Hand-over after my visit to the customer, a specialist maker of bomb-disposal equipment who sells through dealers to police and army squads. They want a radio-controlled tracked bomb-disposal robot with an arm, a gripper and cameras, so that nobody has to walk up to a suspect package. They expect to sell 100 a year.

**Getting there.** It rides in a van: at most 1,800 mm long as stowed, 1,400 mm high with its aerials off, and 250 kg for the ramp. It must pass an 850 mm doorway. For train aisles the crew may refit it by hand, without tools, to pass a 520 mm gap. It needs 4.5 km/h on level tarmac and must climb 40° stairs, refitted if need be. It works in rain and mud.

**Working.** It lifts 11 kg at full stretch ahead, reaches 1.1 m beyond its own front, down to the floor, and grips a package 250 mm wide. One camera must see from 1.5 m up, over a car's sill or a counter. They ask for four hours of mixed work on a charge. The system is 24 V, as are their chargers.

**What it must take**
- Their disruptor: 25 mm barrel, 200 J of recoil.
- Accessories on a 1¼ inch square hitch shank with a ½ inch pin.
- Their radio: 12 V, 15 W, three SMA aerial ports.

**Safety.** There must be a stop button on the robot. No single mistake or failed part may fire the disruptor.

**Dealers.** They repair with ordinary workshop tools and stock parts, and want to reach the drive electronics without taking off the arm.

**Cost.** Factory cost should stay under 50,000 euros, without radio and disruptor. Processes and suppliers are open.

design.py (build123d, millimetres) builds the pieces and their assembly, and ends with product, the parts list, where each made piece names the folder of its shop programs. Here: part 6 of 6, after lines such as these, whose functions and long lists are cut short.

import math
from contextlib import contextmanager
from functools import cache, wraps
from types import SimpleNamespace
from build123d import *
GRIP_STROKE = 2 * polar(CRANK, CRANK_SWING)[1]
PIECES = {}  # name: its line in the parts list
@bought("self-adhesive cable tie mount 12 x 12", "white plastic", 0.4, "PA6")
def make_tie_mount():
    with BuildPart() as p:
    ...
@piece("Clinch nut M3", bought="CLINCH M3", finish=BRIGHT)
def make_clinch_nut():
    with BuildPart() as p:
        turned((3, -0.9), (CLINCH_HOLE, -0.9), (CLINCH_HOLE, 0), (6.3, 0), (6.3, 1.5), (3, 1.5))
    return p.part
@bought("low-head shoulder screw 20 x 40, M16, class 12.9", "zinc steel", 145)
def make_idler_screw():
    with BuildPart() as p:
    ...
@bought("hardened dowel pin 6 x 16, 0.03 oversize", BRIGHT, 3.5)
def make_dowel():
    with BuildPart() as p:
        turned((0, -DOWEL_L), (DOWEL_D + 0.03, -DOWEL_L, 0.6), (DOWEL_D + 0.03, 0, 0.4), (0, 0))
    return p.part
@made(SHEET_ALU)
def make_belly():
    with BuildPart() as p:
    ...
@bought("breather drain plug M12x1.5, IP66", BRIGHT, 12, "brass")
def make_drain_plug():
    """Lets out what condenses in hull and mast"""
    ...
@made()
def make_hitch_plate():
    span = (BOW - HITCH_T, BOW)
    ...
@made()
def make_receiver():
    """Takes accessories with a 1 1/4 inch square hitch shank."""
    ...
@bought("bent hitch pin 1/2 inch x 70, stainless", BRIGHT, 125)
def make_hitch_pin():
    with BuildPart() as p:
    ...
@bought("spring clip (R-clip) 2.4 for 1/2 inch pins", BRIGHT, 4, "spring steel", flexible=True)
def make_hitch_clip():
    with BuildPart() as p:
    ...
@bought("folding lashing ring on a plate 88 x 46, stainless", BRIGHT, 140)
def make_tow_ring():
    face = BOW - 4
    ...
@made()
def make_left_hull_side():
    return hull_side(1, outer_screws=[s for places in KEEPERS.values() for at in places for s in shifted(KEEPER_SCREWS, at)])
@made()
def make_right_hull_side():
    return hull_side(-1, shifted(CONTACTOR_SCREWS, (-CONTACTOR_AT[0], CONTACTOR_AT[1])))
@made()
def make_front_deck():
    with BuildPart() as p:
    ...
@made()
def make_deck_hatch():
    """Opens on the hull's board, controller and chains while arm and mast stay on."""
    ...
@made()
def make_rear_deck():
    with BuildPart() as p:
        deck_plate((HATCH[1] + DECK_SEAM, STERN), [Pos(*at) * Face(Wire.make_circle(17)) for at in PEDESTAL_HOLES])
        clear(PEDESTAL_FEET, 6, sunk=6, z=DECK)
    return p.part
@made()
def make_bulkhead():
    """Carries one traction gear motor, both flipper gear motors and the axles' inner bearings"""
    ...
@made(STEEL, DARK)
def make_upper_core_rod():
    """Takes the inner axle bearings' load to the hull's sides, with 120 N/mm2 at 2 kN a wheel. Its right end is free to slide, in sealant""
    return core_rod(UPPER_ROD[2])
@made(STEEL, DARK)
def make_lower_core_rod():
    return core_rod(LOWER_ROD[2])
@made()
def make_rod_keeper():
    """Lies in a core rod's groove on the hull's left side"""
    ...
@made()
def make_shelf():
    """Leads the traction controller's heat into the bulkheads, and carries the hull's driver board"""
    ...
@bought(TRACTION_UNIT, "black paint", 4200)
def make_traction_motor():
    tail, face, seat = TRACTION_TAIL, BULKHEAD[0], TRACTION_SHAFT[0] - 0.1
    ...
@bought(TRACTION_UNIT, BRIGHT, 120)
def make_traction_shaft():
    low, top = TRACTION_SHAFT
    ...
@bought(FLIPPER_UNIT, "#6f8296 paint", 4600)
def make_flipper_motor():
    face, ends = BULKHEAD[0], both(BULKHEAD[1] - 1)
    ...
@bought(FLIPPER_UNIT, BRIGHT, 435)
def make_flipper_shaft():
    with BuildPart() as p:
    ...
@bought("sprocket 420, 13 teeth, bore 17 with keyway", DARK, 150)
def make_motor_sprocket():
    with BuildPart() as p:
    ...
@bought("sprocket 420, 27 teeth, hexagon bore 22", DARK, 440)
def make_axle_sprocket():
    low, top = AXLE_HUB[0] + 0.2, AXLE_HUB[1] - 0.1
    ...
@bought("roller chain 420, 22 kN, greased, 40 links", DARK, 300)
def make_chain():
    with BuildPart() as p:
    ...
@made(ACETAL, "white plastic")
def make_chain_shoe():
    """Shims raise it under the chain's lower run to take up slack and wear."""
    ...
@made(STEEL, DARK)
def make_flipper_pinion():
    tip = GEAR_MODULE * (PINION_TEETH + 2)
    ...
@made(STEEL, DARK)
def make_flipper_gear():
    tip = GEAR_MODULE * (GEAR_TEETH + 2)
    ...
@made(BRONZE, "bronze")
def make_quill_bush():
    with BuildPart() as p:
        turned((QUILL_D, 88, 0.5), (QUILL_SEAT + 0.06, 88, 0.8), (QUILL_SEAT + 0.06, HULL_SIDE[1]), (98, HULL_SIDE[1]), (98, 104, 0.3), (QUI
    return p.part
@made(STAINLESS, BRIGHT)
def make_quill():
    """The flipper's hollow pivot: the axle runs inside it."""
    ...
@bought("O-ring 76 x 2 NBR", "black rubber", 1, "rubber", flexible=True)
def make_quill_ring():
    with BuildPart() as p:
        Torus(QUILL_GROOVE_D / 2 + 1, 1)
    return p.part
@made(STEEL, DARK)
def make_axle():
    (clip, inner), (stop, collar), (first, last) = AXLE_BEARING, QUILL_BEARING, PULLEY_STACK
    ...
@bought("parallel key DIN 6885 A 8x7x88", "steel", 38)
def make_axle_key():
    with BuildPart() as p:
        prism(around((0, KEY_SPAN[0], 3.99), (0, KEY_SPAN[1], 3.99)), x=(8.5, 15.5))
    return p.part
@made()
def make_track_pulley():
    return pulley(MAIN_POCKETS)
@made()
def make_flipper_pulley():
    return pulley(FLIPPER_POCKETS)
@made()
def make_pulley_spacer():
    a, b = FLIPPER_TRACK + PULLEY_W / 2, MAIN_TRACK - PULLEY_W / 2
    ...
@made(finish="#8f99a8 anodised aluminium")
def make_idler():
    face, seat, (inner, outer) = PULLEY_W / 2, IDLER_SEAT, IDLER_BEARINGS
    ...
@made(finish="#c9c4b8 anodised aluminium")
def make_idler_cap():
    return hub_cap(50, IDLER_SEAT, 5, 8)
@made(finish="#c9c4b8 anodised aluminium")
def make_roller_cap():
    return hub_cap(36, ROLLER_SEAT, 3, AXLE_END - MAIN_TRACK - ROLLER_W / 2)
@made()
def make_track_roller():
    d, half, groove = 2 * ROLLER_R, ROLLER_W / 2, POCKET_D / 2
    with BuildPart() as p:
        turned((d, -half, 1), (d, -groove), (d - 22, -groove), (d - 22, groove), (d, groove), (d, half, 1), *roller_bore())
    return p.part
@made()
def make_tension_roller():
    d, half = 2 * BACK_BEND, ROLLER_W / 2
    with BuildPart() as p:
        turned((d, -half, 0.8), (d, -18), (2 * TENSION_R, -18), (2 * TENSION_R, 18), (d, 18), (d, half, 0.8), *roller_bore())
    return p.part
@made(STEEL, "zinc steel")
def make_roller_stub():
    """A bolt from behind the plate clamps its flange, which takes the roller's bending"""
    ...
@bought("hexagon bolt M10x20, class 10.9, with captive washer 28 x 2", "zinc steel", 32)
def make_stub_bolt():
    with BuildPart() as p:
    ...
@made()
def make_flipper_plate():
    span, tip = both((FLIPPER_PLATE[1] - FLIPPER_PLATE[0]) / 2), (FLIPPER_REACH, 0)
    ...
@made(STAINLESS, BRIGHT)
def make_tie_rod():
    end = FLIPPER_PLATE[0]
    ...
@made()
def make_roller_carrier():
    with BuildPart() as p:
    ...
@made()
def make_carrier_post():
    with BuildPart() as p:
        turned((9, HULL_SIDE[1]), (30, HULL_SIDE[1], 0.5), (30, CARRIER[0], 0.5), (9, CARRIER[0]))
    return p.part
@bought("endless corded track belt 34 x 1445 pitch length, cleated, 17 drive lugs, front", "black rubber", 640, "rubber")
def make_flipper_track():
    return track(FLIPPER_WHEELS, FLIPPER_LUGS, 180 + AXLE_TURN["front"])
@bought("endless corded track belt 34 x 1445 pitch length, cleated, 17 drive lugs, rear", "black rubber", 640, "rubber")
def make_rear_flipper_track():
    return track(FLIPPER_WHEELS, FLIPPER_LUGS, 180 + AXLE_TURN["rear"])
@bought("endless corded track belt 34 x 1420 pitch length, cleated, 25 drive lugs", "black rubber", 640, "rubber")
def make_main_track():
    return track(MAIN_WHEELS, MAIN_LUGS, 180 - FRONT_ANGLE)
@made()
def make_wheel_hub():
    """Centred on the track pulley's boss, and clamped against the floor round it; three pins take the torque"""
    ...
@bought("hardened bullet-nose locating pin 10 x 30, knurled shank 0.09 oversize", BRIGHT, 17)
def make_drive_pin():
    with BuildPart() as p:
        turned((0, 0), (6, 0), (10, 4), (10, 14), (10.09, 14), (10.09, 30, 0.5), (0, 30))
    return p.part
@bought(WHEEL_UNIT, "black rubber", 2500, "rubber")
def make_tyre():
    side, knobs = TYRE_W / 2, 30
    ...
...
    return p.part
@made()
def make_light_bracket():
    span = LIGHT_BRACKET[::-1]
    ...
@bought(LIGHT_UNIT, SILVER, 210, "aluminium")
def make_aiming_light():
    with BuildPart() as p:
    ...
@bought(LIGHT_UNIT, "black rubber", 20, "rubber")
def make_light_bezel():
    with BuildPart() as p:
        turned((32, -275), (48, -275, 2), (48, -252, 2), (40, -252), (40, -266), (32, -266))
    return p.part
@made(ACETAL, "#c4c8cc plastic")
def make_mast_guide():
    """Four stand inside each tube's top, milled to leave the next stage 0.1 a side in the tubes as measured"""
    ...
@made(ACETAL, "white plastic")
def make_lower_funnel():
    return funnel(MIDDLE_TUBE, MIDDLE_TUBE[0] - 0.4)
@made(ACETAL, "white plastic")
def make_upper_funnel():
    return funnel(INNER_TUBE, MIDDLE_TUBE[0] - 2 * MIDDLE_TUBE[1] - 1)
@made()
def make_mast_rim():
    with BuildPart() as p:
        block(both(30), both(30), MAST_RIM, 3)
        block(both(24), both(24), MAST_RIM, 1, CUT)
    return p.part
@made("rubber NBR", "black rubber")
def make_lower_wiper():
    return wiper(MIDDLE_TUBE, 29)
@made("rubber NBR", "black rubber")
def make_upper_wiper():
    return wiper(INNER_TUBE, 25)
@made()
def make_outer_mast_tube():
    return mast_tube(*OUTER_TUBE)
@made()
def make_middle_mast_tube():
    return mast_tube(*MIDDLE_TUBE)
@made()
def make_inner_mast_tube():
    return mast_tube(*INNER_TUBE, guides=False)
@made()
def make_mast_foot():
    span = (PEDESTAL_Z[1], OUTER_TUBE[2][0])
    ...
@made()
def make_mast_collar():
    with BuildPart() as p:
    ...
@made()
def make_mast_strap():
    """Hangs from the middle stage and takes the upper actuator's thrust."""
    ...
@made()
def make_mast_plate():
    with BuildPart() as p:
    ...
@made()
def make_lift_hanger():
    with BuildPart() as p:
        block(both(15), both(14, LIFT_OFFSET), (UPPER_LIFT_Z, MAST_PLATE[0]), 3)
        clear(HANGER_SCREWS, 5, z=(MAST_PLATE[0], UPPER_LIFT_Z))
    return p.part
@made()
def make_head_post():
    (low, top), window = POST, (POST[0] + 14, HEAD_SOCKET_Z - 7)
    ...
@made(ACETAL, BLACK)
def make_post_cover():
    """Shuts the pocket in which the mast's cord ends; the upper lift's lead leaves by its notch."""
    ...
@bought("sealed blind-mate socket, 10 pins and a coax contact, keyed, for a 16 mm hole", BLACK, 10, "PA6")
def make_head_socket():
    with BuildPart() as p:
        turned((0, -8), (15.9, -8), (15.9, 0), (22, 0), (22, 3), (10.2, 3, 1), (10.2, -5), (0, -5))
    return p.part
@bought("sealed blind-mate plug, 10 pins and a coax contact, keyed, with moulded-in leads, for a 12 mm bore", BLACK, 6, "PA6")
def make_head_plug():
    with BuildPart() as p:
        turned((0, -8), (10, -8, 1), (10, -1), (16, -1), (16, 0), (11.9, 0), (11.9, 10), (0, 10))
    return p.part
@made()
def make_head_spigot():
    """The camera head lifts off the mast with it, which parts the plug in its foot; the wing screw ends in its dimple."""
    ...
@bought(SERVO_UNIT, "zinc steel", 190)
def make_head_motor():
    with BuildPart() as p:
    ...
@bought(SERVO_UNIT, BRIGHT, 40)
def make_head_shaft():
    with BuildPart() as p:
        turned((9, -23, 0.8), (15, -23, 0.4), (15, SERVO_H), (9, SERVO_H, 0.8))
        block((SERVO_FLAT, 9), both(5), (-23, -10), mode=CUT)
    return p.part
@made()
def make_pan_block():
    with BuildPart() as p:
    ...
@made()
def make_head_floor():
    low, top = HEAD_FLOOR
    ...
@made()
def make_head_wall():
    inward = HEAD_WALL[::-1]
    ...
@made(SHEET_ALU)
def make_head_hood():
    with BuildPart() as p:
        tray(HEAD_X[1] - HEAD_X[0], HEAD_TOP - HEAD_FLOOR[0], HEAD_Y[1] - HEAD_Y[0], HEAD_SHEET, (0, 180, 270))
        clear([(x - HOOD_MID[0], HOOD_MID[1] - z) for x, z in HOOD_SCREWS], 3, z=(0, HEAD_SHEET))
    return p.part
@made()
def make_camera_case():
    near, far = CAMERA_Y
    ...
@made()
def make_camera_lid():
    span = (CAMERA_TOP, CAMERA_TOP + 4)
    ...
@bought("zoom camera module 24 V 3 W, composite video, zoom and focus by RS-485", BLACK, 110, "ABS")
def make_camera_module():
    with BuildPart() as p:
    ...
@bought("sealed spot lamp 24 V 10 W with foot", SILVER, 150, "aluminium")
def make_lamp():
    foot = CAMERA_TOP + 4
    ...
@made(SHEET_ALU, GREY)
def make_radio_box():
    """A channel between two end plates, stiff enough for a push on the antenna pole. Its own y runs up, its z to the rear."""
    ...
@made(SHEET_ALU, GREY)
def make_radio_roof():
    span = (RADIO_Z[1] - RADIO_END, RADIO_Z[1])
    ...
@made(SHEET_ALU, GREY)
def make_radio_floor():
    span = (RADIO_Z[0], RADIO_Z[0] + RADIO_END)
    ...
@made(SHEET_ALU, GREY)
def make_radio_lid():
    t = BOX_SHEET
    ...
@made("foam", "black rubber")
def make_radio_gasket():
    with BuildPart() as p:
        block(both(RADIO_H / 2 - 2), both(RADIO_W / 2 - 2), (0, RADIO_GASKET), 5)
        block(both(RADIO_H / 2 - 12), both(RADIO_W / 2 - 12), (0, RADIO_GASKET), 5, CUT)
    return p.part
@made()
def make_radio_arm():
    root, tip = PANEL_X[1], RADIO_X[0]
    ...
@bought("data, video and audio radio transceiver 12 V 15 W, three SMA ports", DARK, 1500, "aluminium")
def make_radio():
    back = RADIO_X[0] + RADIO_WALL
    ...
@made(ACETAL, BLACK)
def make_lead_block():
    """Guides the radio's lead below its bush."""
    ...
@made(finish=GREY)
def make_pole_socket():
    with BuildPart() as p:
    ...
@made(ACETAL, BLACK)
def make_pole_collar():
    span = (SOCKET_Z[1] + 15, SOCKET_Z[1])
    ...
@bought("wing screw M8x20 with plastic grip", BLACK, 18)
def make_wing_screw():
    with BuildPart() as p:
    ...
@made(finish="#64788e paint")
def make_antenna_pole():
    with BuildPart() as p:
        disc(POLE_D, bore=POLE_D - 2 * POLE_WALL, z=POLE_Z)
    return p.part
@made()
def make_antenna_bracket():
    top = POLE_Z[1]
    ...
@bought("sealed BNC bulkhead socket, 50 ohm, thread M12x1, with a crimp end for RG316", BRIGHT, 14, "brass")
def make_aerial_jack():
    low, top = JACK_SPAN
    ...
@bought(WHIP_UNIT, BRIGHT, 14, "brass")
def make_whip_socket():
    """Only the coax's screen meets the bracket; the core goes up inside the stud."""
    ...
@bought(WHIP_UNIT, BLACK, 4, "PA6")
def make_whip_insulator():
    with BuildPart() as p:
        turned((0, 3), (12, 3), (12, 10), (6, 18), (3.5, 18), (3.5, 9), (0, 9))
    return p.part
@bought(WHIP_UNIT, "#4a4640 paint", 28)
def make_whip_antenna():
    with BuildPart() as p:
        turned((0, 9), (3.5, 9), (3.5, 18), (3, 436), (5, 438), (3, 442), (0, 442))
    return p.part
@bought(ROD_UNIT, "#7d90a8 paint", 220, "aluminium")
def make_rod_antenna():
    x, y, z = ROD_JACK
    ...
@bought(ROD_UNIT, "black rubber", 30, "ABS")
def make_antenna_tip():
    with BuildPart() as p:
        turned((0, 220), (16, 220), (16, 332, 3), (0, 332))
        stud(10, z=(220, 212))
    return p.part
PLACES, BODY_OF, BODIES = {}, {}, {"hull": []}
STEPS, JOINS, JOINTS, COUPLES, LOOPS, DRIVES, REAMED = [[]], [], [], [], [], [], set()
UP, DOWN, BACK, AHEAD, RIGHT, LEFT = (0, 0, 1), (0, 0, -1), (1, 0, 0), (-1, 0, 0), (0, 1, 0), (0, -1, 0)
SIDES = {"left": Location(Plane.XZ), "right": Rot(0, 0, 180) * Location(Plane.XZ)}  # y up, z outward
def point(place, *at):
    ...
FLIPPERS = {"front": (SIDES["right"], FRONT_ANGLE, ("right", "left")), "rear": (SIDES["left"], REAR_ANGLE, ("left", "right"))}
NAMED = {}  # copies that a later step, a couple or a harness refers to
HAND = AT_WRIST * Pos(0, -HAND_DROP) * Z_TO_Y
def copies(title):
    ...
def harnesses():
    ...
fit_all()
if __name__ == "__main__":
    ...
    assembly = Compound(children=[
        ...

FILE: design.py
        *copies("Pulley spacer"),  # Pulley spacer
        *copies("Track pulley"),  # Track pulley
        *copies("Tie rod"),  # Tie rod
        *copies("Carrier post"),  # Carrier post
        *copies("Roller carrier"),  # Roller carrier
        *copies("Shelf"),  # Shelf
        *copies("Driver board"),  # Driver board
        *copies("Front deck"),  # Front deck
        *copies("Wheel seat"),  # Wheel seat
        *copies("Turret housing"),  # Turret housing
        *copies("Worm"),  # Worm
        *copies("Worm cover"),  # Worm cover
        *copies("Turret table"),  # Turret table
        *copies("Rear deck"),  # Rear deck
        *copies("Pedestal"),  # Pedestal
        *copies("Control board"),  # Control board
        *copies("Deck hatch"),  # Deck hatch
        *copies("Battery tray"),  # Battery tray
        *copies("Battery mat"),  # Battery mat
        *copies("Battery stop"),  # Battery stop
        *copies("Battery buffer"),  # Battery buffer
        *copies("Battery divider"),  # Battery divider
        *copies("Latch rail"),  # Latch rail
        *copies("Battery cover"),  # Battery cover
        *copies("Battery pad"),  # Battery pad
        *copies("Shoulder left cheek"),  # Shoulder left cheek
        *copies("Bearing retainer"),  # Bearing retainer
        *copies("Output hub"),  # Output hub
        *copies("Joint drum"),  # Joint drum
        *copies("Drum cover"),  # Drum cover
        *copies("Input shaft"),  # Input shaft
        *copies("Shoulder right cheek"),  # Shoulder right cheek
        *copies("Upper arm tube"),  # Upper arm tube
        *copies("Yoke block"),  # Yoke block
        *copies("Arm rest"),  # Arm rest
        *copies("Left yoke plate"),  # Left yoke plate
        *copies("Right yoke plate"),  # Right yoke plate
        *copies("Yoke bush"),  # Yoke bush
        *copies("Motor adapter"),  # Motor adapter
        *copies("Joint cap"),  # Joint cap
        *copies("Arm box"),  # Arm box
        *copies("Arm end plug"),  # Arm end plug
        *copies("Elbow left cheek"),  # Elbow left cheek
        *copies("Elbow right cheek"),  # Elbow right cheek
        *copies("Forearm tube"),  # Forearm tube
        *copies("Wrist box"),  # Wrist box
        *copies("Wrist base"),  # Wrist base
        *copies("Wrist left cheek"),  # Wrist left cheek
        *copies("Wrist right cheek"),  # Wrist right cheek
        *copies("Motor spacer"),  # Motor spacer
        *copies("Post box"),  # Post box
        *copies("Firing board"),  # Firing board
        *copies("Nose"),  # Nose
        *copies("Spindle"),  # Spindle
        *copies("Grip plate"),  # Grip plate
        *copies("Draw rod"),  # Draw rod
        *copies("Crosshead"),  # Crosshead
        *copies("Carriage"),  # Carriage
        *copies("Slide strip"),  # Slide strip
        *copies("Palm"),  # Palm
        *copies("Crank link"),  # Crank link
        *copies("Inner link"),  # Inner link
        *copies("Finger"),  # Finger
        *copies("Finger pad"),  # Finger pad
        *copies("Side pad"),  # Side pad
        *copies("Hand box"),  # Hand box
        *copies("Tool mount"),  # Tool mount
        *copies("Tool clamp"),  # Tool clamp
        *copies("Light bracket"),  # Light bracket
        *copies("Head bracket"),  # Head bracket
        *copies("Pan block"),  # Pan block
        *copies("Head floor"),  # Head floor
        *copies("Head wall"),  # Head wall
        *copies("Camera case"),  # Camera case
        *copies("Mast foot"),  # Mast foot
        *copies("Outer mast tube"),  # Outer mast tube
        *copies("Mast rim"),  # Mast rim
        *copies("Mast guide"),  # Mast guide
        *copies("Lower wiper"),  # Lower wiper
        *copies("Mast collar"),  # Mast collar
        *copies("Middle mast tube"),  # Middle mast tube
        *copies("Mast strap"),  # Mast strap
        *copies("Upper wiper"),  # Upper wiper
        *copies("Mast plate"),  # Mast plate
        *copies("Inner mast tube"),  # Inner mast tube
        *copies("Head post"),  # Head post
        *copies("Upper funnel"),  # Upper funnel
        *copies("Lower funnel"),  # Lower funnel
        *copies("Lift hanger"),  # Lift hanger
        *copies("Head spigot"),  # Head spigot
        *copies("Rear panel"),  # Rear panel
        *copies("Radio arm"),  # Radio arm
        *copies("Radio box"),  # Radio box
        *copies("Radio roof"),  # Radio roof
        *copies("Radio floor"),  # Radio floor
        *copies("Pole socket"),  # Pole socket
        *copies("Lead block"),  # Lead block
        *copies("Pole collar"),  # Pole collar
        *copies("Antenna pole"),  # Antenna pole
        *copies("Antenna bracket"),  # Antenna bracket
        *copies("Head hood"),  # Head hood
        *copies("Camera lid"),  # Camera lid
        *copies("Post cover"),  # Post cover
        *copies("Box lid"),  # Box lid
        *copies("Radio lid"),  # Radio lid
        *copies("Radio gasket"),  # Radio gasket
        *copies("Wheel hub"),  # Wheel hub
        *copies("Tow ring"),  # Tow ring
        *copies("Hitch pin"),  # Hitch pin
        *copies("Hitch clip"),  # Hitch clip
        *copies("Drain plug"),  # Drain plug
        *copies("Foot shim"),  # Foot shim
        *copies("Bearing 21304 outer"),  # Bearing 21304 outer
        *copies("Bearing 21304 inner"),  # Bearing 21304 inner
        *copies("Flipper motor"),  # Flipper motor
        *copies("Flipper shaft"),  # Flipper shaft
        *copies("Traction motor"),  # Traction motor
        *copies("Traction shaft"),  # Traction shaft
        *copies("Motor sprocket"),  # Motor sprocket
        *copies("Sprocket spacer"),  # Sprocket spacer
        *copies("Axle sprocket"),  # Axle sprocket
        *copies("Quill ring"),  # Quill ring
        *copies("Bearing 22205 outer"),  # Bearing 22205 outer
        *copies("Bearing 22205 inner"),  # Bearing 22205 inner
        *copies("Circlip 24"),  # Circlip 24
        *copies("Circlip 19"),  # Circlip 19
        *copies("Axle seal"),  # Axle seal
        *copies("Idler washer"),  # Idler washer
        *copies("Bearing 6004 outer"),  # Bearing 6004 outer
        *copies("Bearing 6004 inner"),  # Bearing 6004 inner
        *copies("Idler spacer"),  # Idler spacer
        *copies("Idler shim"),  # Idler shim
        *copies("Idler screw"),  # Idler screw
        *copies("Stub bolt"),  # Stub bolt
        *copies("Bearing 6903 outer"),  # Bearing 6903 outer
        *copies("Bearing 6903 inner"),  # Bearing 6903 inner
        *copies("Circlip 16"),  # Circlip 16
        *copies("Axle key"),  # Axle key
        *copies("Flipper track"),  # Flipper track
        *copies("Chain"),  # Chain
        *copies("Rear flipper track"),  # Rear flipper track
        *copies("Main track"),  # Main track
        *copies("Board spacer"),  # Board spacer
        *copies("Traction controller"),  # Traction controller
        *copies("Tie mount"),  # Tie mount
        *copies("Contactor"),  # Contactor
        *copies("Gland M12 for 4"),  # Gland M12 for 4
        *copies("Slew ring outer"),  # Slew ring outer
        *copies("Slew ring inner"),  # Slew ring inner
        *copies("Worm wheel"),  # Worm wheel
        *copies("Bearing 7201 outer"),  # Bearing 7201 outer
        *copies("Bearing 7201 inner"),  # Bearing 7201 inner
        *copies("Turret motor"),  # Turret motor
        *copies("Turret shaft"),  # Turret shaft
        *copies("Turret seal"),  # Turret seal
        *copies("Worm shim"),  # Worm shim
        *copies("Turret bush"),  # Turret bush
        *copies("Drive camera"),  # Drive camera
        *copies("Microphone"),  # Microphone
        *copies("Windscreen"),  # Windscreen
        *copies("Stop button"),  # Stop button
        *copies("Gland M12 for 3"),  # Gland M12 for 3
        *copies("Speaker"),  # Speaker
        *copies("Main fuse"),  # Main fuse
        *copies("Battery"),  # Battery
        *copies("Clinch nut M3"),  # Clinch nut M3
        *copies("Draw latch"),  # Draw latch
        *copies("Joint bearing outer"),  # Joint bearing outer
        *copies("Joint bearing inner"),  # Joint bearing inner
        *copies("Flexspline"),  # Flexspline
        *copies("Dowel"),  # Dowel
        *copies("Circular spline"),  # Circular spline
        *copies("Bearing 6802 outer"),  # Bearing 6802 outer
        *copies("Bearing 6802 inner"),  # Bearing 6802 inner
        *copies("Circlip 14"),  # Circlip 14
        *copies("Wave key"),  # Wave key
        *copies("Wave generator"),  # Wave generator
        *copies("Input washer"),  # Input washer
        *copies("Shoulder motor"),  # Shoulder motor
        *copies("Shoulder shaft"),  # Shoulder shaft
        *copies("Gland M20 for 14"),  # Gland M20 for 14
        *copies("Cable bush"),  # Cable bush
        *copies("Joint motor"),  # Joint motor
        *copies("Joint shaft"),  # Joint shaft
        *copies("Gland M20 for 10"),  # Gland M20 for 10
        *copies("Gland M16 for 10"),  # Gland M16 for 10
        *copies("Gland M12 for 6"),  # Gland M12 for 6
        *copies("Red post"),  # Red post
        *copies("Black post"),  # Black post
        *copies("Bearing 6005 outer"),  # Bearing 6005 outer
        *copies("Bearing 6005 inner"),  # Bearing 6005 inner
        *copies("Spindle spacer"),  # Spindle spacer
        *copies("Spindle sleeve"),  # Spindle sleeve
        *copies("Roll motor"),  # Roll motor
        *copies("Roll output"),  # Roll output
        *copies("Grip motor"),  # Grip motor
        *copies("Grip screw"),  # Grip screw
        *copies("Pusher body"),  # Pusher body
        *copies("Pusher rod"),  # Pusher rod
        *copies("Pusher motor"),  # Pusher motor
        *copies("Crank pin"),  # Crank pin
        *copies("Link pin"),  # Link pin
        *copies("Circlip 6"),  # Circlip 6
        *copies("Disruptor"),  # Disruptor
        *copies("Recoil liner"),  # Recoil liner
        *copies("Recoil collar"),  # Recoil collar
        *copies("Recoil buffer"),  # Recoil buffer
        *copies("Brake spring"),  # Brake spring
        *copies("Brake screw"),  # Brake screw
        *copies("Aiming light"),  # Aiming light
        *copies("Light bezel"),  # Light bezel
        *copies("Wing screw"),  # Wing screw
        *copies("Head motor"),  # Head motor
        *copies("Head shaft"),  # Head shaft
        *copies("Camera window"),  # Camera window
        *copies("Camera module"),  # Camera module
        *copies("Lift body"),  # Lift body
        *copies("Lift rod"),  # Lift rod
        *copies("Lift motor"),  # Lift motor
        *copies("Head socket"),  # Head socket
        *copies("Head plug"),  # Head plug
        *copies("Main switch"),  # Main switch
        *copies("Arming switch"),  # Arming switch
        *copies("Panel socket"),  # Panel socket
        *copies("Charging socket"),  # Charging socket
        *copies("Radio bush"),  # Radio bush
        *copies("Radio"),  # Radio
        *copies("Radio plug"),  # Radio plug
        *copies("Aerial jack"),  # Aerial jack
        *copies("Pole plug"),  # Pole plug
        *copies("Whip socket"),  # Whip socket
        *copies("Whip insulator"),  # Whip insulator
        *copies("Whip antenna"),  # Whip antenna
        *copies("Rod antenna"),  # Rod antenna
        *copies("Antenna tip"),  # Antenna tip
        *copies("Lamp"),  # Lamp
        *copies("Drive pin"),  # Drive pin
        *copies("Rim"),  # Rim
        *copies("Tyre"),  # Tyre
        *copies("Release lever"),  # Release lever
        *copies("Release grip"),  # Release grip
        *copies("Button screw M3x12"),  # Button screw M3x12
        *copies("Button screw M3x8"),  # Button screw M3x8
        *copies("Button screw M4x10"),  # Button screw M4x10
        *copies("Button screw M4x5"),  # Button screw M4x5
        *copies("Button screw M4x6"),  # Button screw M4x6
        *copies("Button screw M4x8"),  # Button screw M4x8
        *copies("Button screw M5x10"),  # Button screw M5x10
        *copies("Button screw M6x10"),  # Button screw M6x10
        *copies("Button screw M6x12"),  # Button screw M6x12
        *copies("Button screw M6x16"),  # Button screw M6x16
        *copies("Button screw M8x20"),  # Button screw M8x20
        *copies("Button screw M8x30"),  # Button screw M8x30
        *copies("Cap screw M3x30"),  # Cap screw M3x30
        *copies("Cap screw M4x12"),  # Cap screw M4x12
        *copies("Cap screw M4x20"),  # Cap screw M4x20

        *copies("Cap screw M4x25"),  # Cap screw M4x25
        *copies("Cap screw M4x30"),  # Cap screw M4x30
        *copies("Cap screw M4x35"),  # Cap screw M4x35
        *copies("Cap screw M4x45"),  # Cap screw M4x45
        *copies("Cap screw M4x50"),  # Cap screw M4x50
        *copies("Cap screw M5x12"),  # Cap screw M5x12
        *copies("Cap screw M5x16"),  # Cap screw M5x16
        *copies("Cap screw M5x25"),  # Cap screw M5x25
        *copies("Cap screw M5x30"),  # Cap screw M5x30
        *copies("Cap screw M5x70"),  # Cap screw M5x70
        *copies("Cap screw M6x12"),  # Cap screw M6x12
        *copies("Cap screw M6x14"),  # Cap screw M6x14
        *copies("Cap screw M6x16"),  # Cap screw M6x16
        *copies("Cap screw M6x20"),  # Cap screw M6x20
        *copies("Cap screw M6x25"),  # Cap screw M6x25
        *copies("Cap screw M6x45"),  # Cap screw M6x45
        *copies("Cap screw M8x10"),  # Cap screw M8x10
        *copies("Cap screw M8x16"),  # Cap screw M8x16
        *copies("Cap screw M8x20"),  # Cap screw M8x20
        *copies("Cap screw M8x25"),  # Cap screw M8x25
        *copies("Cap screw M8x50"),  # Cap screw M8x50
        *copies("Cap screw M8x60"),  # Cap screw M8x60
        *copies("Flush screw M3x10"),  # Flush screw M3x10
        *copies("Flush screw M3x12"),  # Flush screw M3x12
        *copies("Flush screw M3x20"),  # Flush screw M3x20
        *copies("Flush screw M3x6"),  # Flush screw M3x6
        *copies("Flush screw M3x8"),  # Flush screw M3x8
        *copies("Flush screw M4x10"),  # Flush screw M4x10
        *copies("Flush screw M4x12"),  # Flush screw M4x12
        *copies("Flush screw M4x20"),  # Flush screw M4x20
        *copies("Flush screw M5x16"),  # Flush screw M5x16
        *copies("Flush screw M8x35"),  # Flush screw M8x35
        *copies("Flush screw M8x80"),  # Flush screw M8x80
        *copies("Hex bolt M4x12"),  # Hex bolt M4x12
        *copies("Hex bolt M8x16"),  # Hex bolt M8x16
        *copies("Hex bolt M8x25"),  # Hex bolt M8x25
        *copies("Set screw M5x20"),  # Set screw M5x20
        *copies("Set screw M5x6"),  # Set screw M5x6
        *copies("Set screw M6x30"),  # Set screw M6x30
        *copies("Set screw M6x8"),  # Set screw M6x8
        *copies("Thin nut M16"),  # Thin nut M16
        *copies("Thin nut M6"),  # Thin nut M6
    ])

    product = {
        "name": "Tracked bomb-disposal robot",
        "yearly": 100,
        "pieces": PIECES,
        "bodies": BODIES,
        "joins": JOINS,
        "joints": JOINTS,
        "loops": LOOPS,
        "couples": COUPLES,
        "drives": DRIVES,
        "rolls": {"along": AHEAD, "wheels": [[f"{end} {hand} axle", NAMED[end, hand, "tyre"]] for end in FLIPPERS for hand in SIDES]},
        "tools": [{"on": "Palm-1", "at": point(HAND, -660, 0, 0), "payload_kg": 11}],
        "harnesses": harnesses(),
        "order": STEPS[0],
        "tolerances": {"together": sorted(map(list, REAMED))},
        "spec": {"grams": 220000, "volts": 24, "size": [None, 735, 1600]},
        "show": [
            {"move": {"roll": 500, "front flippers": 35, "rear flippers": 25, "mast lower stage": 200, "mast upper stage": 200}, "seconds": 1.6},
            {"move": {"shoulder": 105, "elbow": -112, "wrist": 35, "turret": 20, "mast camera pan": 15, "mast camera tilt": 20, "hand camera tilt": -55}, "seconds": 1.8},
            {"move": {"extension": 140, "hand camera pan": 12}, "seconds": 0.6},
            {"move": {"grip": GRIP_STROKE - 2}, "seconds": 0.7},
            {"move": {"shoulder": 70, "elbow": -95, "wrist": 25, "turret": -35, "hand roll": 180, "extension": 0, "mast camera pan": -25}, "seconds": 1.6},
            {"move": {"roll": 0}, "seconds": 1.0},
        ],
    }
